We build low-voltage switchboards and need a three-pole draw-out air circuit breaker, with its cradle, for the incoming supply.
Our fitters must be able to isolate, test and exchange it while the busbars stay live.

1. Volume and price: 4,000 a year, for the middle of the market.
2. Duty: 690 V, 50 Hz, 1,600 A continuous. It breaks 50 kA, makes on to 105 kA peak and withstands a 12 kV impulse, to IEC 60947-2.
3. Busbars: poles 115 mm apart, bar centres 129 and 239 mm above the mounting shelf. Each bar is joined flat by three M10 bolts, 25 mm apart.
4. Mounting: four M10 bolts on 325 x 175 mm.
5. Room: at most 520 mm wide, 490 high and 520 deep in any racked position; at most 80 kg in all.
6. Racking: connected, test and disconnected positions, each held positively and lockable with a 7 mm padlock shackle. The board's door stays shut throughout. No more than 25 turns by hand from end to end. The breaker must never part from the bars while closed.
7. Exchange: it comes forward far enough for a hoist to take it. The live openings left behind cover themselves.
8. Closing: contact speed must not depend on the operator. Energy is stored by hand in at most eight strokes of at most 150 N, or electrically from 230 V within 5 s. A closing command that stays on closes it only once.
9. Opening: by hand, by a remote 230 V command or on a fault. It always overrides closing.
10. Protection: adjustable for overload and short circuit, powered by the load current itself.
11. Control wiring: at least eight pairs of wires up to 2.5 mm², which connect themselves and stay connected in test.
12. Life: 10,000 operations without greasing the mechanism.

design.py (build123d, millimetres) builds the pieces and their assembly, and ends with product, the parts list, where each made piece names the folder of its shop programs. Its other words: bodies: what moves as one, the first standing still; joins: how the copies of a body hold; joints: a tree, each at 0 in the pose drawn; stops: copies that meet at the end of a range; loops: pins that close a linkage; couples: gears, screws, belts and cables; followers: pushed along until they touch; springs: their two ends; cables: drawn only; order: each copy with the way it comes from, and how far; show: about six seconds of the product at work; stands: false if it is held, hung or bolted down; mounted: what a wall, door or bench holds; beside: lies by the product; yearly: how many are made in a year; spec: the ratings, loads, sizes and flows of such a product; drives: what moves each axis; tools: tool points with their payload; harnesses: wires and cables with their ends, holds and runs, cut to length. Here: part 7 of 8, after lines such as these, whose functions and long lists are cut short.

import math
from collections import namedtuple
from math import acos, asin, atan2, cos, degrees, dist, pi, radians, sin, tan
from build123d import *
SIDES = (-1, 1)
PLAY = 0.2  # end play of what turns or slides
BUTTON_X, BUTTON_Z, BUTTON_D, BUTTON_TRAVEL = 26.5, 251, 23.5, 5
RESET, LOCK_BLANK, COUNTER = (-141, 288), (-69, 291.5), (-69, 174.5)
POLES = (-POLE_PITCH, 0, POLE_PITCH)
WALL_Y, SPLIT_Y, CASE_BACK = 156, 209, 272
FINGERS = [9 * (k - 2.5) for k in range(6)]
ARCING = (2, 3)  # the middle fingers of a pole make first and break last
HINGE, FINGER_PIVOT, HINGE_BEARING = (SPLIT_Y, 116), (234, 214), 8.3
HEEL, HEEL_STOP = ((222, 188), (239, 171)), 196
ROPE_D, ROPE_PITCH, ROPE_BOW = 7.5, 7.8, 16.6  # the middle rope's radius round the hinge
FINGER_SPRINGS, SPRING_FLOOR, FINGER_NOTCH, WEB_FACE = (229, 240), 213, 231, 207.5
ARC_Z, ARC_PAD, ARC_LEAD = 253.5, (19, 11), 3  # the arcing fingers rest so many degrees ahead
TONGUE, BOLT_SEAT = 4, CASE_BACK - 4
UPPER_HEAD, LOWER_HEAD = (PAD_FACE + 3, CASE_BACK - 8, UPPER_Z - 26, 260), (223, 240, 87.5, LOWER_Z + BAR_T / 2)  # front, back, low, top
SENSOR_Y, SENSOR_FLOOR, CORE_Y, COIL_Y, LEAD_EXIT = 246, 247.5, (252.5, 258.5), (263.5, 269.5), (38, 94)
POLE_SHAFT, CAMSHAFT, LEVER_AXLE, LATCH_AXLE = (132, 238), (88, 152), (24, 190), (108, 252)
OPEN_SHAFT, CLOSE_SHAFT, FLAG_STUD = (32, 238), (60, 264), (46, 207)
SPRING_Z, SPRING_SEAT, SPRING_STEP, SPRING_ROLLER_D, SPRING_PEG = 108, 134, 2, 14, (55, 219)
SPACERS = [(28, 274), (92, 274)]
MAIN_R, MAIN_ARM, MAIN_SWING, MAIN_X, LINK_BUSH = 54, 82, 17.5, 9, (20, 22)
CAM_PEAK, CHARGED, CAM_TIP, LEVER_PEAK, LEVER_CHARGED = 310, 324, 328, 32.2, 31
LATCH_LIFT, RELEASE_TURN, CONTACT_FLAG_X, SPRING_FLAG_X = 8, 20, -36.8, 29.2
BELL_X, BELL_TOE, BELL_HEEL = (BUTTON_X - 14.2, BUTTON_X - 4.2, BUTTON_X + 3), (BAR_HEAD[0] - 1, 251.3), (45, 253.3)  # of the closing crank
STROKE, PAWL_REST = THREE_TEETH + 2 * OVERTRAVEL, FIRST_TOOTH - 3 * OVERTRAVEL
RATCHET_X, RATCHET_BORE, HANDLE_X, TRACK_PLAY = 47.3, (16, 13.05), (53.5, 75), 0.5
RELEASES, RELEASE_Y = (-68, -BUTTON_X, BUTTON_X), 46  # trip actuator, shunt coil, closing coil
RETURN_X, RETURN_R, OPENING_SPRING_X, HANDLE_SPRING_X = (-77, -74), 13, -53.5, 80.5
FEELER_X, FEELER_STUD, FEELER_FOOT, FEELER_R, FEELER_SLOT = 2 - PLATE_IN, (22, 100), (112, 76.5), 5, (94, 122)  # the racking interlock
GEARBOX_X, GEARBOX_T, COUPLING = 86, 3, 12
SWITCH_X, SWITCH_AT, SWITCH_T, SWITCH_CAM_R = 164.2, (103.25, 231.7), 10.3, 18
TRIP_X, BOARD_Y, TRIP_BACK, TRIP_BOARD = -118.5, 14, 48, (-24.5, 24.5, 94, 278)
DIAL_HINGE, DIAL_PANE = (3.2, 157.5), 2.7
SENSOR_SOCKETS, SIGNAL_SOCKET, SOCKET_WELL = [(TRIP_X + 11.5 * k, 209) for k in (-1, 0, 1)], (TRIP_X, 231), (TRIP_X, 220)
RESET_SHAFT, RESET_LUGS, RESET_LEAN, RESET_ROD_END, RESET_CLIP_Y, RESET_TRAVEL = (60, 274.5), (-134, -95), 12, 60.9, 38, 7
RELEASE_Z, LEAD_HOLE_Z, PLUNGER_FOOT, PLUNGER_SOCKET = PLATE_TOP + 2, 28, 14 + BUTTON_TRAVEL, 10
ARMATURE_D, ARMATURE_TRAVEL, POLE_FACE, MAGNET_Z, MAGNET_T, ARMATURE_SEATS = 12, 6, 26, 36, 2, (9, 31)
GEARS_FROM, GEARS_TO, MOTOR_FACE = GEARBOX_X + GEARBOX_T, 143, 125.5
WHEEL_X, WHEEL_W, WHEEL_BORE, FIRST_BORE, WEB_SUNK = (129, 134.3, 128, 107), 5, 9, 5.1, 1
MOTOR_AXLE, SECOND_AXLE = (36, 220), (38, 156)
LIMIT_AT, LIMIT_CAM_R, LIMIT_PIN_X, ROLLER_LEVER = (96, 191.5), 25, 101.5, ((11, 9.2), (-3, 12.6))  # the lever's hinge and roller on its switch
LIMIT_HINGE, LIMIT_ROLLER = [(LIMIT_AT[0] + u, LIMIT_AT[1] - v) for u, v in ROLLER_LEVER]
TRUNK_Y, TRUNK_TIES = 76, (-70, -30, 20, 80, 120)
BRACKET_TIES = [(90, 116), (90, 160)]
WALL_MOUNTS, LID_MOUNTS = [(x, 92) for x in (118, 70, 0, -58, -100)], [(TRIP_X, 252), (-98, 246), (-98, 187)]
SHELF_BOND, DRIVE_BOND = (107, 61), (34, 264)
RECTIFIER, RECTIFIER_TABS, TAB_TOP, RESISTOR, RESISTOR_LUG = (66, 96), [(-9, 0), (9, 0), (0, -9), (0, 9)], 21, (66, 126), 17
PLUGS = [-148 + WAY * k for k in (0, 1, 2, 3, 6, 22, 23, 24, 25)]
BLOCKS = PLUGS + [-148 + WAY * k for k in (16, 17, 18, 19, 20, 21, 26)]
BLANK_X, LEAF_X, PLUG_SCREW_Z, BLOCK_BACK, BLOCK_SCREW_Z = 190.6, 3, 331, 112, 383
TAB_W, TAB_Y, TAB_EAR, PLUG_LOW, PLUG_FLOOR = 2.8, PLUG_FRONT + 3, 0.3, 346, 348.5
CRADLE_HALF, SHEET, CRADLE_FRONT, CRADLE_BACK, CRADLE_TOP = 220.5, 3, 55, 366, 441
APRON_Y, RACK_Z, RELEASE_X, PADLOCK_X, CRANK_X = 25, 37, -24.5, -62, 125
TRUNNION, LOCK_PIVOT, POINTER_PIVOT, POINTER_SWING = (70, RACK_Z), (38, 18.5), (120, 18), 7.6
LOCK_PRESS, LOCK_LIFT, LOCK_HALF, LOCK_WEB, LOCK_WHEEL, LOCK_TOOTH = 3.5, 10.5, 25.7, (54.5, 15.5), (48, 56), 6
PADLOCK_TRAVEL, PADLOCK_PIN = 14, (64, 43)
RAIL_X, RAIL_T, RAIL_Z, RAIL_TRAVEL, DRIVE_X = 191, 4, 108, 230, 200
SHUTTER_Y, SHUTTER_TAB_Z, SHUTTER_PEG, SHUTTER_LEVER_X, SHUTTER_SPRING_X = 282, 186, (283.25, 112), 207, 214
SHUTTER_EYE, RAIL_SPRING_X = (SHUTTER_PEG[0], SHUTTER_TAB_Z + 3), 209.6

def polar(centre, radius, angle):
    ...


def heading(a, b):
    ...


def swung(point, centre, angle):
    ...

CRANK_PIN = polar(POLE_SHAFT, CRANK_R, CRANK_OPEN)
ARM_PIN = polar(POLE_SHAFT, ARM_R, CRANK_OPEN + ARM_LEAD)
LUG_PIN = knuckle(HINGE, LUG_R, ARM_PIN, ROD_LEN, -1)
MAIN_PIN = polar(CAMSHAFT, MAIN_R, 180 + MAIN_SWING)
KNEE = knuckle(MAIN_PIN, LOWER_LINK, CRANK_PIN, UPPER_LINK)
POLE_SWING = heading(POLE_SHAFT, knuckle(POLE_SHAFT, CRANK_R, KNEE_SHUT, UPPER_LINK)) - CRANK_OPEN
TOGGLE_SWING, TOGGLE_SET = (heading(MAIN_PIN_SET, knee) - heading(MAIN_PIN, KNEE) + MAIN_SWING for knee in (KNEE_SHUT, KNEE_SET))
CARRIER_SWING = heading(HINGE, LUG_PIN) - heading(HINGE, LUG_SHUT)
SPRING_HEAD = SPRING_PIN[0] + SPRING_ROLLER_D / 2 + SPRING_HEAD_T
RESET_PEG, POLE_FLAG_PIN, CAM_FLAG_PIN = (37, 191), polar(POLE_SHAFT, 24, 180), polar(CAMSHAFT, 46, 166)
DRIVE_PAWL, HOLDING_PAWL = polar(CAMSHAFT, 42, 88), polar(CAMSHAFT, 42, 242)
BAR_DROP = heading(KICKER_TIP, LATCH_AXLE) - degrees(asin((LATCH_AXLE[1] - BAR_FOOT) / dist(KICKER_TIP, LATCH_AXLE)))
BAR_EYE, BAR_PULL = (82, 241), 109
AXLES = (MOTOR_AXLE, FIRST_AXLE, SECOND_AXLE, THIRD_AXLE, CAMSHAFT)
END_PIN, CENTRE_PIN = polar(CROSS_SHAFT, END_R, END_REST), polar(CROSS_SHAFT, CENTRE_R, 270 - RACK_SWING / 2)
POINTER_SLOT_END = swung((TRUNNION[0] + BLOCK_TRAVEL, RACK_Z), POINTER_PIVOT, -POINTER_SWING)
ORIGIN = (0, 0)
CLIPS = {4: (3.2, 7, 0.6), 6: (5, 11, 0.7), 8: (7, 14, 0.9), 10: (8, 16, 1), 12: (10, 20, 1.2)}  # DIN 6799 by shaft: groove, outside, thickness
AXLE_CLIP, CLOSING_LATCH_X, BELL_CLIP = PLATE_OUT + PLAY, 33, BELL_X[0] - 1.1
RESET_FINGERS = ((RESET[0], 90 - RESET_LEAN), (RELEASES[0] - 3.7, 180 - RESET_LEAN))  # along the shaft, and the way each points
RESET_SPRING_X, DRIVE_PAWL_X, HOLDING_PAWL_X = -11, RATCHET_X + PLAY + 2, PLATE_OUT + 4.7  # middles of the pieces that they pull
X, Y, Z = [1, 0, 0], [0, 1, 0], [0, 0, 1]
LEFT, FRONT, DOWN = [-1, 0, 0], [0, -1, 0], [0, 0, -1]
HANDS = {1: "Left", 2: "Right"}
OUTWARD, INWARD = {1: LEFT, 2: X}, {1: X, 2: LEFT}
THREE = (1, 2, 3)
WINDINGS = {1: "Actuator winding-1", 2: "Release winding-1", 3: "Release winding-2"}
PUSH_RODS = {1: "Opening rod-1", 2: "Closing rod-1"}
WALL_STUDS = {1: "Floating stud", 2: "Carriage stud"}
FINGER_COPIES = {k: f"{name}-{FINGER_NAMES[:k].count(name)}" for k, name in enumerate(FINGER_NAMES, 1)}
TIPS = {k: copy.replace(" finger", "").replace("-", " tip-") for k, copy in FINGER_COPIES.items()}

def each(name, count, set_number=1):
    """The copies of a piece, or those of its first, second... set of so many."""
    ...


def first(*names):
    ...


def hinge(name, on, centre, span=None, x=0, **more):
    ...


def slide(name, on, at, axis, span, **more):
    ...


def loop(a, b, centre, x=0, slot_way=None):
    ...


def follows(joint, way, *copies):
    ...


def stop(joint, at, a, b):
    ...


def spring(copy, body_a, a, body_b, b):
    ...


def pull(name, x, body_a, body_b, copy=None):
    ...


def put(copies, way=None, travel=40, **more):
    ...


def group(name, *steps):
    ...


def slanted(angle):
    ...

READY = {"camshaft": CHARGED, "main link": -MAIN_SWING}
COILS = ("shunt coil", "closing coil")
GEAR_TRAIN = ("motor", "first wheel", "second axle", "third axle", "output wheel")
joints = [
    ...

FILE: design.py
    hinge("holding pawl", "breaker", HOLDING_PAWL, [-1, 14], RATCHET_X),
    # The motor carries the camshaft round with the output wheel; under handle or spring the camshaft overruns it in the freewheel.
    # Charging needs no closing command: only the end of a turn waits for the closing latch
    hinge("output wheel", "breaker", CAMSHAFT, x=WHEEL_X[3], after={"closing shaft": RELEASE_TURN}),
    hinge("camshaft", "output wheel", CAMSHAFT, x=WHEEL_X[3], after={"closing shaft": RELEASE_TURN},
          holds_by=first("Freewheel outer ring", "Freewheel inner ring")),
    *[hinge(name, "breaker", axle, x=x) for name, axle, x in zip(GEAR_TRAIN, AXLES, WHEEL_X)],
    hinge("limit switch", "breaker", LIMIT_HINGE, [-1, 8], GEARS_FROM + SWITCH_T / 2),
    hinge("drive lever", "breaker", LEVER_AXLE, [0, 33]),
    slide("spring head", "breaker", [0, SPRING_SEAT, SPRING_Z], Y, [0, 48]),
    hinge("main link", "breaker", CAMSHAFT, [-MAIN_SWING, 0], after={"camshaft": CHARGED, "pole shaft": 0}),
    hinge("pole shaft", "breaker", POLE_SHAFT, [0, POLE_SWING], after=READY),
    hinge("toggle", "main link", MAIN_PIN, [TOGGLE_SWING, TOGGLE_SET], after=READY),
    *[hinge(f"upper link {n}", "toggle", KNEE, x=s * 4.6) for n, s in zip(HANDS, SIDES)],
    *[hinge(f"carrier {n}", "breaker", HINGE, x=x) for n, x in zip(THREE, POLES)],
    *[hinge(f"rods {n}", "pole shaft", ARM_PIN, x=x) for n, x in zip(THREE, POLES)],
    *[hinge(f"finger {6 * i + k + 1}", f"carrier {i + 1}", swung(FINGER_PIVOT, HINGE, CARRIER_SWING), [0, 8 + ARC_LEAD * (k in ARCING)], x + u)
      for i, x in enumerate(POLES) for k, u in enumerate(FINGERS)],
    hinge("opening latch", "breaker", LATCH_AXLE, [-1, LATCH_LIFT]),
    hinge("closing latch", "breaker", LEVER_AXLE, [0, 5], CLOSING_LATCH_X),
    hinge("opening shaft", "breaker", OPEN_SHAFT, [-10, RELEASE_TURN]),
    hinge("closing shaft", "breaker", CLOSE_SHAFT, [0, 24]),
    hinge("closing crank", "breaker", CLOSE_SHAFT, [0, 23], BELL_X[0] + 5),
    {"name": "closing bar", "type": "turn-slide", "on": "breaker", "moves": "closing bar", "at": [BUTTON_X, *LATCH_AXLE], "axis": Y, "about": X,
     "range": {"slide": [0, BUTTON_TRAVEL + 0.5], "turn": [-BAR_DROP, 3]}},
    hinge("interlock lever", "breaker", FEELER_STUD, [0, 3.5], FEELER_X),
    hinge("contact flag", "breaker", FLAG_STUD, x=-32),
    hinge("spring flag", "breaker", FLAG_STUD, [-38, 0], 32),
    *[slide(name, "breaker", [s * BUTTON_X, 0, BUTTON_Z], Y, [0, BUTTON_TRAVEL]) for name, s in zip(("open button", "close button"), SIDES)],
    *[slide(name, "breaker", [x, RELEASE_Y, RELEASE_Z], DOWN, [0, BUTTON_TRAVEL]) for name, x in zip(COILS, RELEASES[1:])],
    slide("trip actuator", "breaker", [RELEASES[0], RELEASE_Y, RELEASE_Z], DOWN, [0, ARMATURE_TRAVEL]),
    *[slide(f"switch {k + 1}", "breaker", [SWITCH_X - SWITCH_T * (k + 0.5), POLE_SHAFT[0] - SWITCH_CAM_R, POLE_SHAFT[1]], FRONT, [0, 2.2])
      for k in range(4)],
    hinge("dial cover", "breaker", DIAL_HINGE, [-95, 0], TRIP_X, holds_by="hand"),
    hinge("reset shaft", "breaker", RESET_SHAFT, [0, 30], RESET_LUGS[1]),
    slide("reset button", "breaker", [RESET[0], 0, RESET[1]], FRONT, [0, RESET_TRAVEL]),
]

loops = [
    *[loop(f"racking link {n}", "racking block", TRUNNION, s * 18) for n, s in zip(HANDS, SIDES)],
    loop("carriage", "cross shaft", END_PIN, DRIVE_X + 2, 90),
    loop("pointer", "racking block", TRUNNION, 24, heading(TRUNNION, POINTER_SLOT_END)),
    *[loop(f"upper link {n}", "pole shaft", CRANK_PIN, s * 4.6) for n, s in zip(HANDS, SIDES)],
    *[loop(f"rods {n}", f"carrier {n}", LUG_PIN, x) for n, x in zip(THREE, POLES)],
    loop("contact flag", "pole shaft", POLE_FLAG_PIN, -35, heading(FLAG_STUD, POLE_FLAG_PIN)),
]

followers = [
    follows("position lock", 1, "Position lock-1", "Release button-1", "Index trunnion-1", "Lock wheel-1"),
    *[follows(f"shutter lever {n}", -1, f"Shutter lever-{n}", f"Carrying pin-{2 * n}", f"Guide spacer-{2 * n + 1}") for n in HANDS],
    follows("shutter", 1, "Shutter-1", "Shutter lever-2"),
    follows("drive pawl", 1, "Drive pawl-1", "Ratchet-1"),
    follows("holding pawl", -1, "Holding pawl-1", "Ratchet-1"),
    follows("limit switch", 1, "Limit lever-1", "Limit cam-1"),
    follows("drive lever", -1, "Cam roller-2", "Cam-2"),
    follows("spring head", -1, "Spring head-1", "Spring roller-1"),
    follows("spring flag", 1, "Spring flag-1", "Cam flag pin-1", "Lever axle-1"),
    follows("closing latch", -1, "Closing latch-1", "Cam pin-1"),
    follows("opening latch", 1, "Opening latch-1", "Latch roller-1"),
    follows("interlock lever", -1, "Interlock lever-1", "Interlock cam-1", "Flag stud-1"),
    follows("opening shaft", 1, "Opening lever-1", "Open button-1", "Opening rod-1", "Armature-1", "Interlock lever-1", "Opening latch-1"),
    follows("closing bar.turn", -1, "Closing bar-1", "Kicker pin-1", "Flag arm-2"),
    follows("closing crank", -1, "Closing crank-1", "Close button-1", "Closing rod-1"),
    follows("closing bar.slide", -1, "Closing bar-1", "Closing crank-1"),
    follows("closing shaft", -1, "Release lever-1", "Closing bar-1"),
    follows("reset shaft", -1, "Reset finger-2", "Armature-1"),
    follows("reset button", -1, "Reset rod-1", "Reset finger-1"),
    *[follows(f"finger {k}", -1, tip, *[f"{name} pad-{(k + 5) // 6}" for name in ("Fixed", "Arcing")[:1 + tip.startswith("Arcing")]])
      for k, tip in TIPS.items()],
    *[follows(f"switch {k}", -1, f"Switch plunger-{k}", "Switch cam-1") for k in range(1, 5)],
]

stops = [
    stop("handle", 0, "Handle-1", "Handle stop-1"),
    stop("handle", STROKE, "Handle-1", "Handle stop-1"),
    stop("padlock slide", PADLOCK_TRAVEL, "Padlock pin-1", "Screw support-1"),
    *[stop(name, 0, f"Push rod clip-{n}", f"Release core-{n}") for n, name in zip(PUSH_RODS, COILS)],
    stop("trip actuator", 0, "Armature-1", "Actuator pole-1"),
    stop("trip actuator", ARMATURE_TRAVEL, "Armature-1", "Coil plate-1"),
    stop("drive lever", 0, "Lever plate-2", "Cam spacer-2"),
    stop("toggle", TOGGLE_SWING, "Lower link-1", "Toggle stop-1"),
    stop("pole shaft", 0, "Carrier-2", "Opening buffer-3"),
    stop("rails", 0, "Right rail-1", "Rail roller-3"),
    stop("rails", RAIL_TRAVEL, "Right rail-1", "Rail roller-4"),
]

springs = [
    pull("Opening spring", OPENING_SPRING_X, "breaker", "pole shaft"),
    pull("Reset spring", RESET_SPRING_X, "main link", "drive lever"),
    pull("Closing latch spring", CLOSING_LATCH_X + 2, "closing latch", "opening latch"),
    pull("Opening shaft spring", RETURN_X[0], "opening shaft", "breaker"),
    pull("Closing shaft spring", RETURN_X[1], "closing shaft", "breaker"),
    pull("Drive pawl spring", DRIVE_PAWL_X, "drive pawl", "handle", "Pawl spring-1"),
    pull("Holding pawl spring", HOLDING_PAWL_X, "holding pawl", "breaker", "Pawl spring-2"),
    pull("Closing bar pawl spring", BUTTON_X, "closing bar", "closing crank", "Pawl spring-3"),
    pull("Handle spring", HANDLE_SPRING_X, "handle", "breaker"),
    spring("Lock spring-1", "cradle", (0, LOCK_WEB[0], SHEET), "position lock", (0, *LOCK_WEB)),
    *[pull("Rail latch spring", s * RAIL_SPRING_X, f"rail latch {n}", "rails", f"Rail latch spring-{n}") for n, s in zip(HANDS, SIDES)],
    *[pull("Shutter spring", s * SHUTTER_SPRING_X, "shutter", "cradle", f"Shutter spring-{n}") for n, s in zip(HANDS, SIDES)],
    spring("Release button spring-1", "release button", (RELEASE_X, 5, RACK_Z), "cradle", (RELEASE_X, APRON_Y, RACK_Z)),
    spring("Closing spring-1", "breaker", (0, SPRING_SEAT, SPRING_Z), "spring head", (0, SPRING_HEAD, SPRING_Z)),
    spring("Inner closing spring-1", "breaker", (0, SPRING_SEAT - SPRING_STEP, SPRING_Z), "spring head", (0, SPRING_HEAD + SPRING_STEP, SPRING_Z)),
    spring("Opening latch spring-1", "opening latch", (0, SPACERS[1][0], 258), "breaker", (0, SPACERS[1][0], 271)),
    spring("Reset button spring-1", "breaker", (RESET[0], 24, RESET[1]), "reset button", (RESET[0], RESET_CLIP_Y - CLIPS[4][2], RESET[1])),
    spring("Actuator spring-1", "trip actuator", (RELEASES[0], RELEASE_Y, RELEASE_Z + ARMATURE_SEATS[0]),
           "breaker", (RELEASES[0], RELEASE_Y, RELEASE_Z + ARMATURE_SEATS[1])),
    *[spring(f"Button spring-{n}", name, (s * BUTTON_X, 2.5, BUTTON_Z), "breaker", (s * BUTTON_X, 17, BUTTON_Z))
      for n, s, name in zip(HANDS, SIDES, ("open button", "close button"))],
    *[spring(f"Plunger spring-{n}", "breaker", (x, RELEASE_Y, RELEASE_Z + 4), name, (x, RELEASE_Y, RELEASE_Z + 19))
      for n, x, name in zip(PUSH_RODS, RELEASES[1:], COILS)],
    *[spring(f"Finger spring-{12 * i + 2 * k + j + 1}", f"carrier {i + 1}", (x + u, *swung((SPRING_FLOOR, z), HINGE, CARRIER_SWING)),
             f"finger {6 * i + k + 1}", (x + u, *swung((FINGER_NOTCH, z), HINGE, CARRIER_SWING)))
      for i, x in enumerate(POLES) for k, u in enumerate(FINGERS) for j, z in enumerate(FINGER_SPRINGS)],
]

# Main circuit: 690 V, 1,600 A, from the switchboard's bars through rear terminals, clusters, stubs, fingers and ropes.
# Three copper ropes of 25 mm2 are welded to each finger's heel, and bow round the hinge to the lower terminal's face
ROPE_WAY = heading(*HEEL) + 90
HEEL_MIDDLE = polar(HEEL[0], dist(*HEEL) / 2, heading(*HEEL))
braids = [{"d": ROPE_D, "finish": "copper",
           "through": [["breaker", [x + u, LOWER_HEAD[0], HINGE[1] - ROPE_BOW + lane], FRONT],
                       *[["breaker", [x + u, *polar(HINGE, ROPE_BOW - lane, at)], slanted(at - 90)] for at in (270, 220)],
                       *[[body, [x + u, *swung(polar(at, lane, way - 90), HINGE, CARRIER_SWING)], slanted(way + CARRIER_SWING)]
                         for body, at, way in ((f"carrier {i + 1}", polar(HINGE, ROPE_BOW, 160), 70), (f"finger {6 * i + k + 1}", HEEL_MIDDLE, ROPE_WAY))]]}
          for i, x in enumerate(POLES) for k, u in enumerate(FINGERS) for lane in (-ROPE_PITCH, 0, ROPE_PITCH)]


def strip_ends(*plugs):
    """Push-on receptacles on both strips of these plugs."""
    return {f"plug {k}{letter}": {"on": strip, "by": "spade 2.8", "at": [PLUGS[k - 1] + s * LEAF_X, TAB_Y, PLUG_LOW - 2], "out": DOWN, "row": X}
            for k in plugs for letter, s, strip in zip("ab", SIDES, each("Control strip", 2, k))}


def switch_end(k, tab):
    y, z, out = SWITCH_TABS[tab]
    return {"on": f"Switch body-{k}", "by": "spade 4.8", "at": [SWITCH_X - SWITCH_T * (k - 0.5), SWITCH_AT[0] + y, SWITCH_AT[1] + z], "out": out,
            "row": X}


def limit_end(tab, out):
    down, back, _ = SWITCH_TABS[tab]
    return {"on": "Limit switch-1", "by": "spade 4.8", "at": [GEARS_FROM + SWITCH_T / 2, LIMIT_AT[0] + back, LIMIT_AT[1] - down], "out": out, "row": X}


def rectifier_end(u, v):
    return {"on": "Rectifier-1", "by": "spade 6.3", "at": [RECTIFIER[0] + u, RECTIFIER[1] + v, RELEASE_Z + TAB_TOP - 8], "out": Z, "row": Y if u else X}


def coil_end(n):
    on, radius = (WINDINGS[n], 13.3) if n == 1 else (f"Coil wrap-{n - 1}", 13.7)
    return {"on": on, "by": "lead", "at": [RELEASES[n - 1], RELEASE_Y + radius, RELEASE_Z + LEAD_HOLE_Z], "out": Y, "row": Z, "pitch": 1.9}


def tie(copy, at, along, **more):
    return {"tie": copy, "at": at, "along": along, **more}


def lid_tie(k, bundle):
    x, z = LID_MOUNTS[k]
    return tie(f"Tie mount-{len(WALL_MOUNTS) + k + 1}", [x, TRIP_BACK + 6 + bundle / 2, z], Z)


def sensor_leads(n):
    """They are threaded bare through the case, tied along its wall and up the trip bracket, and then get their plug."""
    x, y, z = POLES[n - 1] + LEAD_EXIT[0], SENSOR_Y - 5, LEAD_EXIT[1]
    lane, (socket_x, socket_z) = 2.6 * (2 - n), SENSOR_SOCKETS[n - 1]
    mounts = {f"mount {k}": tie(f"Tie mount-{k}", [u, WALL_Y - 5, v - 2.2 + lane], X) for k, (u, v) in enumerate(WALL_MOUNTS, 1) if u < x}
    places = [x, *[mount["at"][0] for mount in mounts.values()]]
    spans = [item for name, a, b in zip(mounts, places, places[1:]) for item in (a - b + 1, name)]
    return {"name": f"Sensor {n}", "after": "Tie mount-1",
            "ends": {"sensor": {"on": f"Sensor potting-{n}", "by": "lead", "at": [x, y, z], "out": FRONT,
                                "pins": {str(k + 1): [x + 0.6 * SIDES[k % 2], y, z + 0.6 * SIDES[k // 2]] for k in range(4)}},
                     "board": {"board": "Trip board-1", "ref": f"J{n}", "after": "@trip unit", "fitted_in_place": True, "keyed": "numbered sleeve"}},
            "holds": {**mounts, **{f"bracket {k}": tie("Trip bracket-1", [-138.4, u - lane, v], Z, after="@trip unit")
                                   for k, (u, v) in enumerate(BRACKET_TIES, 1)}},
            "runs": [{"via": ["sensor", y - WALL_Y + spans[0], [x, WALL_Y + 5, 91], [x - 7, WALL_Y - 5, 90 + lane], *spans[1:],
                              100, [-124, 138, 92 + lane], [-134, 100 - lane, 94], "bracket 1", 45, "bracket 2",
                              115, [max(socket_x - 10, -131), 84 - lane, 198], [socket_x, 55, socket_z], "board"], "cover": "twisted"}],
            "wires": [[net, f"sensor.{k}", f"board.{k}", f"AWG24 PTFE {colour}", amps] for k, (net, colour, amps) in enumerate((
                (f"COIL{n}", "white", 0.01), ("VREF", "blue", 0.01), (f"FEED{n}A", "red", 0.1), (f"FEED{n}B", "black", 0.1)), 1)]}


def coil_leads(n, live, neutral, length, *points):
    """They are threaded bare through the yoke, and then get their plug."""
    return {"name": f"Release {n}", "after": "Plug screw-1", "holds": {},
            "ends": {"coil": coil_end(n), "board": {"board": "Release board-1", "ref": f"J{n}", "fitted_in_place": True, "keyed": "coding pin"}},
            "runs": [["coil", length, *points, "board"]],
            "wires": [[live, "coil.1", "board.1", SWITCHED, 0.9], [neutral, "coil.2", "board.2", NEUTRAL, 0.9]]}

# The switchboard's control supplies end in the cradle's blocks, and reach the breaker through leaves and strips; blocks without a plug are spare.
#   plug 1, 24 V 0.1 A: trip board, by "Signals"; under load the three sensors feed it too, by "Sensor 1" to "Sensor 3"
#   plugs 2 to 4, 24 V 0.1 A: fault signal, zone interlock and neutral sensor, by "Signals", which also fires the trip actuator
#   plug 5, 230 V 0.9 A: switch 1, release board, shunt coil, by "Control" and "Release 2"
#   plug 6, 230 V 0.9 A: switch 2, release board, closing coil, by "Control" and "Release 3"
#   plug 7, 230 V 0.8 A: rectifier, limit switch, charging motor, brake resistor and counter, by "Control"
#   plugs 8 and 9, 230 V 6 A: switches 3 and 4, which signal closed and open, by "Control"
SWITCH_TABS = {"COM": (-9.5, -9, FRONT), "NO": (-1.5, 15.5, Z), "NC": (4.5, 15.5, Z)}
SWITCH_ENDS = {f"switch {k} {tab}": switch_end(k, tab) for k, tabs in enumerate((["NO"], ["NC"], ["NO"], ["NC"]), 1) for tab in ("COM", *tabs)}
LIVE, NEUTRAL, SWITCHED, CONTACT = "0.5 mm2 red", "0.5 mm2 blue", "0.5 mm2 black", "0.75 mm2 grey"
RECTIFIER_ENDS = {f"bridge {name}": rectifier_end(*tab) for name, tab in zip(("live", "neutral", "plus", "minus"), RECTIFIER_TABS)}
GATHER = [TRIP_X, 78, 286]  # the signal wires are dressed clear of the reset shaft
harnesses = [
    *[sensor_leads(n) for n in THREE],
    coil_leads(2, "SHUNT", "OPEN_N", 85, [-22, 70, 313], [-8, 70, 330], [4, 86, 333]),
    coil_leads(3, "CLOSING", "CLOSE_N", 65, [26, 74, 315], [24, 86, 330]),
    {"name": "Signals", "after": "Plug screw-1",
     "ends": {**strip_ends(1, 2, 3, 4), "actuator": coil_end(1), "board": {"board": "Trip board-1", "ref": "J4", "fitted_in_place": True}},
     "holds": {"lid": lid_tie(0, 6)},
     "runs": [*[{"via": [end, round(dist(place["at"], GATHER)) + 30, GATHER, "lid"], "dressed": True}
                for end, place in strip_ends(1, 2, 3, 4).items()],
              {"via": ["actuator", 109, [-74, 74, 310], GATHER, "lid"], "dressed": True},
              {"via": ["lid", 46, [TRIP_X, 58, 236], "board"], "cover": "braid"}],
     "wires": [*[[net, f"plug {k}{letter}.1", f"board.{k + row}", f"AWG22 {colour}", 0.1]
                 for k, nets in enumerate((("AUX", "GND"), ("FAULT_C", "FAULT_E"), ("ZONE_A", "ZONE_K"), ("COIL4", "VREF")), 1)
                 for net, letter, row, colour in zip(nets, "ab", (0, 5), ("violet", "white"))],
               # one pulse of 6 ms
               ["STORE", "actuator.1", "board.5", "AWG22 orange", 0.3], ["ACTUATOR", "actuator.2", "board.10", "AWG22 brown", 0.3]]},
    {"name": "Control", "after": "Plug screw-1",
     "ends": {**strip_ends(5, 6, 7, 8, 9), **SWITCH_ENDS, "board": {"board": "Release board-1", "ref": "J1"},
              "motor": {"on": "Motor case-1", "by": "lead", "at": [MOTOR_FACE - 38, *polar(MOTOR_AXLE, 26, 90)], "out": Z, "row": X, "pitch": 2},
              "limit COM": limit_end("COM", Z), "limit NO": limit_end("NO", Y), "limit NC": limit_end("NC", Y), **RECTIFIER_ENDS,
              **{f"brake {n}": {"on": "Brake resistor-1", "by": "solder", "at": [RESISTOR[0] + s * (RESISTOR_LUG - 2), RESISTOR[1], RELEASE_Z + 6.5],
                                "out": Z} for n, s in zip(HANDS, SIDES)},
              "counter": {"on": "Counter-1", "by": "lead", "at": [COUNTER[0] - 8, 38, COUNTER[1]], "out": Y, "row": X, "pitch": 2}},
     "holds": {**{f"trunk {n}": tie("Coil plate-1", [x, TRUNK_Y, RELEASE_Z + 3.2], X) for n, x in enumerate(TRUNK_TIES, 1)},
               "lid top": lid_tie(1, 3.4), "lid foot": lid_tie(2, 3.4),
               **{name: {"at": [x, TRUNK_Y, 287], "along": X} for name, x in (("to board", -4), ("to motor", 100), ("to plugs", 140))}},
     "runs": [["counter", 50, [-80, 52, 168], [-94, 58, 169], "lid foot", 62, "lid top"],
              {"via": ["lid top", 74, [-98, 72, 264], [-96, 77, 284], "trunk 1"], "dressed": True},
              ["trunk 1", 42, "trunk 2", 28, "to board", 25, "trunk 3", 62, "trunk 4", 21, "to motor", 21, "trunk 5", 21, "to plugs"],
              *[[end, 80, [-80, 78, 322], [-88, 80, 296], "trunk 1"] for end in strip_ends(5)],
              ["board", 85, [-26, 92, 330], [-10, 84, 322], "to board"], ["motor", 72, [91, 42, 274], [96, 62, 289], "to motor"],
              ["limit COM", 86, [96, 88, 278], "to motor"],
              {"via": ["limit NO", 118, [94, 129, 203], [95, 110, 224], [98, 92, 276], "to motor"], "dressed": True},
              {"via": ["limit NC", 128, [94, 134, 200], [95, 112, 227], [98, 94, 276], "to motor"], "dressed": True},
              *[[end, 85, [place["at"][0] + 10, place["at"][1] - 6, 325], "to motor"] for end, place in RECTIFIER_ENDS.items()],
              ["brake 1", 105, [66, 122, 305], [92, 112, 298], "to motor"], ["brake 2", 75, [92, 114, 297], "to motor"],
              *[[end, 60, "to plugs"] for end in strip_ends(6, 7, 8, 9)], *[[end, 80 if "COM" in end else 48, "to plugs"] for end in SWITCH_ENDS]],
     "wires": [["OPEN", "plug 5a.1", "switch 1 COM.1", LIVE, 0.9], ["TRIP", "switch 1 NO.1", "board.5", SWITCHED, 0.9],
               ["OPEN_N", "plug 5b.1", "board.6", NEUTRAL, 0.9],
               ["CLOSE", "plug 6a.1", "board.1", LIVE, 0.9], ["CLOSE", "board.2", "switch 2 COM.1", LIVE, 0.9],
               ["STILL_OPEN", "switch 2 NC.1", "board.3", SWITCHED, 0.9], ["CLOSE_N", "plug 6b.1", "board.4", NEUTRAL, 0.9],
               # The limit switch turns the motor over from the rectifier to the resistor, which stops it within 3 of the 12 degrees
               # that the spring then carries the cams on; the counter steps once for each charge
               ["MOTOR", "plug 7a.1", "bridge live.1", LIVE, 0.8], ["MOTOR_N", "plug 7b.1", "bridge neutral.1", NEUTRAL, 0.8],
               ["PLUS", "bridge plus.1", "limit NO.1", LIVE, 0.8], ["BRAKE", "limit NC.1", "brake 2.1", SWITCHED, 2.3],
               ["RUNNING", "limit COM.1", "motor.1", SWITCHED, 2.3], ["MINUS", "bridge minus.1", "motor.2", NEUTRAL, 2.3],
               ["RUNNING", "limit COM.1", "counter.1", SWITCHED, 0.01], ["MINUS", "brake 1.1", "counter.2", NEUTRAL, 0.01],
               ["MINUS", "bridge minus.1", "brake 1.1", NEUTRAL, 2.3],
               ["OF1", "plug 8a.1", "switch 3 COM.1", CONTACT, 6], ["OF1_CLOSED", "plug 8b.1", "switch 3 NO.1", CONTACT, 6],
               ["OF2", "plug 9a.1", "switch 4 COM.1", CONTACT, 6], ["OF2_OPEN", "plug 9b.1", "switch 4 NC.1", CONTACT, 6]]},
    # From the mechanism the earth goes on through strap, left cheek and earth leaf to the cradle and its M10 bolt
    {"name": "Earth bond", "after": "Bond screw-1",
     "ends": {"shelf": {"on": "Coil plate-1", "by": "ring M4", "at": [*SHELF_BOND, RELEASE_Z], "out": X, "row": Z},
              "drive": {"on": "Motor plate-1", "by": "ring M4", "at": [MOTOR_FACE + GEARBOX_T, *DRIVE_BOND], "out": Z, "row": X}},
     "holds": {},
     "runs": [["shelf", 75, [138, 56, 294], [134, 42, 302], "drive"]],
     "wires": [["PE", "shelf.1", "drive.1", "1.5 mm2 green-yellow"]]},
]

pole_steps = [step for n in THREE for step in (
    group(f"fixed contact {n}", put(f"Upper terminal-{n}"), put([f"Fixed pad-{n}", f"Arcing pad-{n}"], FRONT), put(f"Arc runner-{n}", FRONT),
          put(each("Runner screw", 2, n), FRONT)),
    *[group(f"tipped finger {k}", put(FINGER_COPIES[k]), put(TIPS[k], Y)) for k in range(6 * n - 5, 6 * n + 1)],
    group(f"moving contact {n}", put(f"Lower terminal-{n}"), *[put(f"@tipped finger {k}", Z) for k in range(6 * n - 5, 6 * n + 1)],
          put(each("Finger washer", 5, n), Y), put(each("Finger spring", 12, n), slanted(180 + CARRIER_SWING)),
          put(f"Carrier-{n}", slanted(180 + CARRIER_SWING), 80),
          put([f"Finger pin-{n}", f"Hinge pin-{n}"], X, 100), put(each("Rod", 2, n), slanted(180 + CARRIER_SWING), 60), put(f"Lug pin-{n}", LEFT, 60)),
    group(f"supply coil {n}", put(f"Sensor bobbin-{n}"), put(f"Supply winding-{n}", in_place="wound")),
    group(f"sensor core {n}", put(f"Sensor yoke-{n}"), put(f"@supply coil {n}", X, 90), put(f"Sensor core-{n}", Z)),
    group(f"air coil {n}", put(f"Coil former-{n}"), put(f"Measuring coil-{n}", in_place="wound")),
    group(f"sensor {n}", put(f"Sensor case-{n}"), put(f"@sensor core {n}", Y), put(f"@air coil {n}", Y),
          put(f"Sensor potting-{n}", in_place="poured")),
    group(f"chute {n}", put(f"Chute wall-{2 * n - 1}"), put([f"Arc horn-{n}", *each("Arc plate", 12, n)], X), put(f"Chute wall-{2 * n}", X),
          *[put(baffle, path=[[-3.3 * s, 0, 0], [0, 0, -30]]) for baffle, s in zip(each("Inlet baffle", 2, n), SIDES)]),
    group(f"release coil {n}", put(f"Release bobbin-{n}"), put(WINDINGS[n], in_place="wound"),
          *[put(f"Coil wrap-{n - 1}", in_place="wound")] * (n > 1)))]

release_steps = [
    group("magnet", put("Actuator cap-1"), put("Actuator magnet-1", DOWN), put("Actuator pole-1", DOWN)),
    group("release 1", put("Release yoke-1"), put("Actuator base-1", DOWN), put("@release coil 1", Z), put("Armature-1", Z, 90),
          put("Actuator spring-1", Z), put("@magnet", Z)),
    *[step for n, push_rod in PUSH_RODS.items() for step in (
        group(f"plunger {n}", put(f"Plunger-{n}"), put(push_rod, DOWN)),
        group(f"release {n + 1}", put(f"Release yoke-{n + 1}"), put(f"Release core-{n}", DOWN), put(f"@release coil {n + 1}", Z),
              put(f"Lead sleeve-{n}", Y), put(f"Plunger spring-{n}", Z), put(f"@plunger {n}", Z, 90), put(f"Push rod clip-{n}", LEFT),
              put(f"Release cap-{n}", Z)))],
]

mechanism_steps = [
    group("pole shaft", put("Pole shaft-1"), *[put(arm, LEFT, 200) for arm in first("Drive arm", "Flag arm", "Spring arm", "Pole arm")],
          put("Flag arm-2", X, 170), put("Pole arm-2", X, 80), put("Switch cam-1", X, 70), put("Switch cam pin-1", Z)),
    group("toggle", put("Lower link-1"), put("Push pin-1", X), put("Upper link-1", LEFT), put("Upper link-2", X), put("Knee pin-1", LEFT),
          put("Knee clip-1", FRONT, 50)),
    *[group(f"main link {n}", put(f"Main link-{n}"), put(f"Link bush-{n}", X)) for n in HANDS],
    *[group(f"closing stop {n}", put(f"Cam spacer-{n}"), put(f"Closing buffer-{n}", X)) for n in HANDS],
    group("right cam", put("Cam-2"), put(first("Cam pin", "Cam flag pin"), X)),
    group("camshaft", put("Camshaft-1"), put("Toggle stop-1", LEFT, 60), put("@main link 1", LEFT), put("@toggle", FRONT, 100),
          put(each("Main pin", 2), LEFT, 70), put("Latch roller-1", X, 110), put("@main link 2", X, 100), put(each("Main clip", 2), FRONT, 50),
          *[put(f"@closing stop {n}", OUTWARD[n], 90) for n in HANDS], put("Cam-1", LEFT, 90), put("@right cam", X, 90)),
    group("drive lever", put("Lever axle-1"), *[put(f"{name}-{n}", OUTWARD[n]) for name in ("Lever plate", "Roller stud", "Cam roller")
                                                for n in HANDS], put(each("Roller clip", 2), Z), put("Reset peg-1", LEFT),
          put("Spring flag-1", X), put("Closing latch-1", X), put(each("Closing latch clip", 2), DOWN, 110)),
    group("closing spring", put("Seat bar-1"), put("Spring guide-1", FRONT), put(first("Closing spring", "Inner closing spring"), FRONT, 60),
          put("Spring head-1", FRONT, 75)),
    group("opening latch", put("Latch axle-1"), put("Opening latch-1", X, 55), put("Closing bar-1", X), put(each("Closing bar clip", 2), Z)),
    group("opening shaft", put("Opening shaft-1"), put("Opening lever-1", LEFT, 90), put("Release pin-1", slanted(135 - RELEASE_TURN)),
          put("Kicker pin-1", slanted(-RELEASE_TURN))),
    group("closing crank", put("Closing crank-1"), put("Closing bar peg-1", X)),
    group("closing shaft", put("Closing shaft-1"), put("Release lever-1", X), put("Release pin-2", slanted(135)), put("@closing crank", LEFT, 120),
          put("Closing crank clip-1", Z)),
    group("linkage", put("@camshaft"), put("@drive lever", path=[[0, 0, 40], [0, -120, 0]]),  # laid together in a jig
          put("Spring roller-1", FRONT), put("Long pin-2", LEFT, 75), put("Spring clip-1", FRONT), put("@closing spring", DOWN, 60),
          put("@opening latch", Z), put("@opening shaft", FRONT, 60), put("Closing latch spring-1", X), put("@closing shaft", slanted(135))),
    group("right plate", put("Right mechanism plate-1"), put("Handle stop-1", X),
          put(["Camshaft bush-2", *first("Closing latch peg", "Pawl stud", "Pawl peg")], X, 60), put("Flag stud-2", LEFT)),
    group("coil plate", put("Coil plate-1"), put([*each("Standoff", 4), *each("Shelf nut", 2)], DOWN, 60), *[put(f"@release {n}", Z, 90) for n in THREE],
          put(each("Release screw", 6), DOWN, 50), put(first("Rectifier", "Brake resistor"), Z), put(["Rectifier screw-1", *each("Resistor screw", 2)], Z)),
    group("counter", put("Counter bracket-1"), put("Counter-1", Z), put(each("Counter screw", 2, 2), DOWN)),
    group("mechanism", put("Left mechanism plate-1"), put(first("Camshaft bush", "Spring peg"), LEFT), put(["Flag stud-1", "Small stud-2"], X),
          put("Interlock lever-1", X), put("Small clip-2", Z, 190), put("Contact flag-1", X), put("Flag clip-1", Z, 90),
          put("@linkage", X, 60), put("Reset spring-1", path=[[0, -8, -6], [0, -45, 0]]),
          put("Opening latch spring-1", Z), put(each("Plate spacer", 2), Z), put(each("Plate screw", 4), LEFT, 60), put("@right plate", X, 80),
          put(each("Plate screw", 4, 2), X, 70), put("Flag clip-2", path=[[0, 0, 17], [0, -60, 0]]),
          *[put(each("Axle clip", 8)[n - 1::2], path=[[0, -13, 0], [50 * s, 0, 0]]) for n, s in zip(HANDS, SIDES)],
          put("Pawl spring-3", slanted(BAR_PULL)), put("Return pin-1", slanted(90 - RELEASE_TURN), 60), put("Return pin-2", Y, 110),
          put("Closing shaft spring-1", LEFT), put("Opening shaft spring-1", LEFT), put("@pole shaft", Y, 70),
          put("Crank pin-1", path=[[-90, 0, 0], [0, -120, 0]]), put(each("Crank clip", 2), Y, 50), put("Flag arm pin-1", LEFT, 170),
          put("Opening spring-1", path=[[0, -3, -24], [-140, 0, 0]]), put("Ratchet-1", X, 60), put("Holding pawl-1", X, 150),
          put("Pawl clip-1", FRONT, 80), put("Pawl spring-2", X, 150), put("@counter", FRONT), put(each("Counter screw", 2), LEFT, 150)),
]

drive_steps = [
    group("motor", put(first("Motor case", "Motor shaft")), put("Motor pinion-1", X), put("Motor plate-1", X), put(each("Motor face screw", 2), X),
          put(each("Motor pillar", 3), X), put(each("Motor pillar screw", 3), LEFT, 60), put("First wheel-1", X)),
    group("second axle", put("Middle pinion-1"), put("Middle wheel-1", X)),
    group("third axle", put("Output pinion-1"), put("Middle wheel-2", X)),
    group("output wheel", put("Output wheel-1"), put("Bore circlip-1", LEFT), put(first("Freewheel outer ring", "Freewheel inner ring"), X),
          put("Wheel key-1", X), put("Bore circlip-2", X)),
    group("drive sleeve", put("Drive sleeve-1"), put("Limit cam-1", LEFT), put("Limit cam pin-1", Z, 60), put("Sleeve key-1", Y),
          put("@output wheel", X, 50), put("Shaft circlip-1", X)),
    group("outer gear plate", put("Outer gear plate-1"), put(["Sleeve bush-2", "Wheel pin-1", *each("Pinion bush", 2, 2)], LEFT),
          put("@second axle", LEFT), put("@motor", LEFT), put(each("Motor pillar screw", 3, 2), X)),
    group("charging drive", put("Inner gear plate-1"), put(["Sleeve bush-1", *each("Pinion bush", 2), *each("Gear pillar", 4)], X),
          put(each("Gear pillar screw", 4), LEFT), put(first("Limit switch", "Limit lever"), X, 60), put(each("Limit switch screw", 2), X, 60),
          *[put(f"@{name}", X, 75) for name in ("drive sleeve", "third axle", "outer gear plate")], put(each("Gear pillar screw", 4, 2), X)),
]

breaker_steps = [
    *[group(f"cheek {n}", put(f"Cheek-{n}"), put(each("Carrying pin", 2, n), OUTWARD[n]), put(f"Lifting nut-{n}", INWARD[n]),
            put(f"Pole shaft bush-{n}", OUTWARD[n])) for n in HANDS],
    group("handle", put("Handle-1"), put(["Handle peg-1", "Main pin-3"], X), put(["Handle peg-2", "Drive pawl-1"], LEFT), put("Main clip-3", Z, 120),
          put("Pawl spring-1", LEFT)),
    group("switch bank", put("Switch bracket-1"), put(each("Switch nut", 2), X),
          *[put([f"Switch body-{k}", f"Switch plunger-{k}"], LEFT) for k in range(1, 5)], put(each("Switch screw", 2), LEFT, 50)),
    group("cover", put("Cover-1"), put(each("Flag window", 2), FRONT)),
    group("front case", put("Front case-1"), put(each("Cover insert", 5), FRONT), put(each("Opening buffer", 6), Y, 50)),
    group("trip board", put("Trip board-1"), put(each("Dial", 6), FRONT)),
    group("reset rod", put("Reset rod-1"), put("Reset button-1", FRONT)),
    group("trip unit", put("Trip case-1"), put("@trip board", Y, 50), put(each("Board screw", 3), Y, 45), put("@reset rod", FRONT, 65),
          put("Reset button spring-1", Y), put("Reset rod clip-1", path=[[5.5, 0, 0], [0, 30, 0]]), put("Trip lid-1", Y, 45),
          put("Reset shaft-1", LEFT, 85), put(each("Reset shaft clip", 2), Y),
          *[put(f"Reset finger-{n}", slanted(way + 180 * (n - 1))) for n, (_, way) in enumerate(RESET_FINGERS, 1)],
          put(each("Trip lid screw", 2), Y), put(each("Tie mount", 8)[5:], Y), put("Sealing screw-1", FRONT), put("Dial cover-1", FRONT),
          *[put(f"Dial cover pin-{n}", OUTWARD[n]) for n in HANDS], put("Trip bracket-1", Y), put(each("Trip bracket screw", 2), Y, 110),
          put("Edge strip-1", DOWN), put("Edge strip-2", Z)),
    *[group(f"plug {k}", put(f"Control plug-{k}"), put(each("Control strip", 2, k), Z)) for k in range(1, 10)],
    *[group(f"case bolt {k}", put(f"Case bolt-{k}"), put(f"Case washer-{k}", FRONT, 135), put(f"Bolt tube-{k}", FRONT, 135)) for k in range(1, 9)],
    group("breaker", put("Rear case-1"), *[put(f"@{name} {n}", FRONT, 150) for name in ("fixed contact", "moving contact") for n in THREE],
          put(each("Terminal screw", 12), Y, 90), *[put(f"@sensor {n}", Y, 65) for n in THREE], put(each("Sensor panel", 3), Y),
          put(each("Sensor screw", 12), Y, 50), put("@front case", path=[[0, -TONGUE - PLAY, 0], [0, *polar(ORIGIN, 90, 180 + CARRIER_SWING)]]),
          put(each("Lid insert", 6), Z), put(each("Tie mount", 5), FRONT, 70),
          *[put(f"@case bolt {k}", Y, 175) for k in range(1, 9)], put(each("Case washer", 4, 3), FRONT, 70),
          put("@mechanism", FRONT, 60), put(each("Case nut", 2), path=[[0, -30, 0], [-40, 0, 0], [0, -120, 0]]),
          put(each("Case nut", 2, 2), path=[[0, -30, 0], [40, 0, 0], [0, -120, 0]]), put(each("Case nut", 4, 2), FRONT, 150),
          *[put(f"Rod pin-{k}", path=[[-shift, 0, 0], [0, -160, 0]]) for k, shift in ((2, 85), (1, 25), (3, 25))],
          put(each("Rod clip", 3), DOWN, 50), *[put(copies, OUTWARD[n]) for n in HANDS for copies in (f"@cheek {n}", each("Cheek screw", 5, n))],
          put("Earth sleeve-1", path=[[15, 0, 0], [0, -140, 0]]), put("Earth strap-1", path=[[0, -6, 0], [0, 0, -58], [0, -140, 0]]),
          put("Cheek earth screw-1", LEFT),
          *[put(copy, path=[[15, 0, 0], [0, 0, 20], [0, -140, 0]]) for copy in ("Earth lock washer-2", "Cheek earth nut-1")],
          *[put(copy, path=[[-45, 0, 0], [0, 0, 20], [0, -140, 0]]) for copy in first("Earth lock washer", "Plate earth screw")],
          put("@handle", path=[[53, 0, 0], [0, -160, 0]]), put("Handle clip-1", FRONT, 110), put("Handle spring-1", path=[[25, 0, 0], [0, -130, 0]]),
          put("@switch bank", FRONT, 160), put("@trip unit", FRONT, 160), put(each("Bracket screw", 4), FRONT, 170),
          put("@charging drive", path=[[COUPLING + 0.5, 0, 0], [0, -170, 0]]), put(each("Motor screw", 2), FRONT, 170),
          put("@coil plate", path=[[0, 0, 42], [0, -150, 0]]), put(each("Coil plate screw", 3), Z, 90),
          *[put(f"Bond {name}-{n}", way, 80) for n, way in ((2, X), (1, Z)) for name in ("washer", "screw")],
          put("Release board-1", path=[[0, 0, 17.5], [108, 0, 0], [0, -150, 0]]),
          put(each("Standoff screw", 4), path=[[0, 0, 25], [0, -30, 0], [15, 0, 0], [0, 0, 60]]),
          put(each("Button spring", 2), FRONT), put(first("Open button", "Close button"), FRONT, 65),
          *[put(f"@chute {n}", Z, 100) for n in THREE],
          *[put(each(name, count), Z) for name, count in (("Diffuser", 3), ("Filter mesh", 3), ("Chute lid", 3), ("Lid clamp", 6), ("Lid screw", 6))],
          *[put(f"@plug {k}", Z) for k in range(1, 10)], put("Plug screw-5", path=[[0, -20, 0], [28, 0, 0], [0, -100, 0]]),
          put([f"Plug screw-{k}" for k in range(1, 10) if k != 5], FRONT, 120), put("@cover", FRONT, 120),
          put(each("Cover screw", 5), FRONT, 125), put("Rating label-1", FRONT)),
]

cradle_steps = [
    group("cross shaft", put("Cross shaft-1"), *[put(f"{name}-{n}", OUTWARD[n], 220) for name in ("Centre lever", "End lever", "Drive pin")
                                                 for n in HANDS]),
    group("racking block", put("Racking block-1"), put("Index trunnion-1", LEFT), put("Racking link-1", LEFT)),
    *[group(f"rail {n}", put(f"{hand} rail-1"), put([f"Latch stud-{n}", f"Rail peg-{n}"], OUTWARD[n]), put(f"{hand} rail latch-1", OUTWARD[n]),
            put(f"Latch clip-{n}", Z, 50), put(f"Latch peg-{n}", OUTWARD[n])) for n, hand in HANDS.items()],
    *[group(f"drive plate {n}", put(f"Drive plate-{n}"), put([*each("Rail stud", 2, n), f"Rail catch-{n}"], INWARD[n])) for n in HANDS],
    *[group(f"keeper {n}", put(f"Keeper-{n}"), put(each("Keeper nut", 2, n), INWARD[n])) for n in HANDS],
    group("carriage", put("@cross shaft"), *[put(f"@drive plate {n}", path=[[-6 * s, 0, 0], [0, 0, 80]]) for n, s in zip(HANDS, SIDES)],
          put("Tie bar-1", Z, 100), *[put(f"Tie screw-{n}", OUTWARD[n]) for n in HANDS]),
    *[group(f"guide bar {n}", put(f"Guide bar-{n}"), put(f"Angle nut-{n}", OUTWARD[n]), put(each("Guide nut", 2, n), INWARD[n])) for n in HANDS],
    *[group(f"side {n}", put(f"{hand} cradle side-1"), put([*each(WALL_STUDS[n], 2), f"Shutter stud-{n}"], INWARD[n]),
            put(f"Cross shaft bush-{n}", OUTWARD[n]), put(f"Anchor pin-{n}", INWARD[n]), put(f"Shield nut-{n}", path=[[0, 10, 0], [0, 0, 40]]),
            *[put(f"{name}-{n}", INWARD[n]) for name in ("Guide block", "Guide spacer")],
            put(f"@guide bar {n}", INWARD[n]), put(each("Guide bolt", 2, n), OUTWARD[n]),
            put(f"Guide angle-{n}", FRONT, 60), put(f"Angle screw-{n}", INWARD[n])) for n, hand in HANDS.items()],
    *[group(f"cluster {k}", put(f"Rear terminal-{k}"), put(f"Cluster cage-{k}", FRONT), put(each("Cage screw", 2, k), FRONT),
            *[put(each("Cluster finger", 6, 2 * k - 1 + row), path=[[0, 0, lift], [0, -60, 0]]) for row, lift in enumerate((5, -5))],
            put(each("Cluster spring", 2, k), FRONT, 50)) for k in range(1, 7)],
    group("terminal support", put("Terminal support-1"), *[put(f"@cluster {k}", FRONT, 125) for k in range(1, 7)],
          put(each("Rear terminal washer", 12), Y, 60), put(each("Rear terminal screw", 12), Y, 60), *[put(each(name, count), FRONT)
                  for name, count in (("Screen", 1), ("Screen screw", 4), ("Shutter", 1), ("Shutter guide", 4), ("Shutter guide screw", 4))]),
    *[group(f"block {k}", put(f"Control block-{k}"), put([f"Short leaf-{k}", f"Long leaf-{k}"], LEFT), put(each("Clamp spring", 2, k), LEFT),
            put(f"Block lid-{k}", LEFT), put(f"Contact shroud-{k}", DOWN)) for k in range(1, len(BLOCKS) + 1)],
    group("block rail", put("Block rail-1"), *[put(each("Block rail nut", 2, n), path=[[-10 * s, 0, 0], [0, 40, 0]]) for n, s in zip(HANDS, SIDES)],
          *[put(f"@block {k + 1}", FRONT, 60) for k in range(len(BLOCKS))], put("Blanking block-1", FRONT, 60),
          put(each("Block screw", len(BLOCKS) + 1), Y)),
    group("racking panel", put("Racking panel-1"), put(first("Position window", "Release button"), Y, 70), put("Release button spring-1", Y, 60),
          put(each("Panel spacer", 2), Y), *[put(f"Spacer {name}-{n}", path=[[-13 * s, 0, 0], [0, 30, 0]]) for name in ("washer", "screw")
                                             for n, s in zip(HANDS, SIDES)]),
    group("screw support", put("Screw support-1"), put("Position lock-1", Z, 50), put("Lock pin-1", X, 65),
          *[put(copy, path=[[-8, 0, 0], [0, 0, 50]]) for copy in first("Small stud", "Pointer")], put("Small clip-1", Z),
          put("@racking block", path=[[0, -4.3, 6], [0, 0, 50]]), put("Racking link-2", Z, 50), put("Trunnion-1", X), put("Lock spring-1", DOWN)),
    group("thrust block", put("Thrust block-1"), put("Rear screw bush-1", FRONT), put("Rear screw bush-2", path=[[0, 8, 0], [40, 0, 0]])),
    group("interlock bracket", put("Interlock bracket-1"), put(each("Interlock nut", 2), LEFT)),
    put("Base-1"), put("Front screw bush-1", FRONT), put(each("Floor stud", 4), DOWN), put(each("Apron nut", 3), path=[[0, 20, 0], [0, 0, 60]]),
    *[put(each("Base nut", 3, n), path=[[-10 * s, 0, 0], [0, 0, 60]]) for n, s in zip(HANDS, SIDES)],
    put("@screw support", Z, 60), put("Interlock cam-1", Z, 60), put(each("Floor nut", 4), Z, 75),
    put("@thrust block", Z, 80), put(each("Thrust block screw", 2), DOWN), put(first("Racking washer", "Lock wheel"), Z, 60),
    put("Racking screw-1", FRONT, 155), put("Lock wheel pin-1", Z, 45),
    *[put(copy, path=[[0, 13, 0], [0, 0, -23], [32, 0, 0], [0, 0, 80]]) for copy in ("Racking washer-2", "Racking nut-1")],
    put("@carriage", Z, 80), put("Long pin-1", path=[[-50, 0, 0], [0, -4, 10], [0, 0, 150]]), put("Link clip-1", path=[[0, -12, 0], [0, 0, 150]]),
    *[put(copies, OUTWARD[n]) for n in HANDS for copies in (f"@side {n}", each("Base screw", 3, n))],
    put(each("Carriage clip", 4), path=[[0, -20, 0], [0, 0, 65]]),
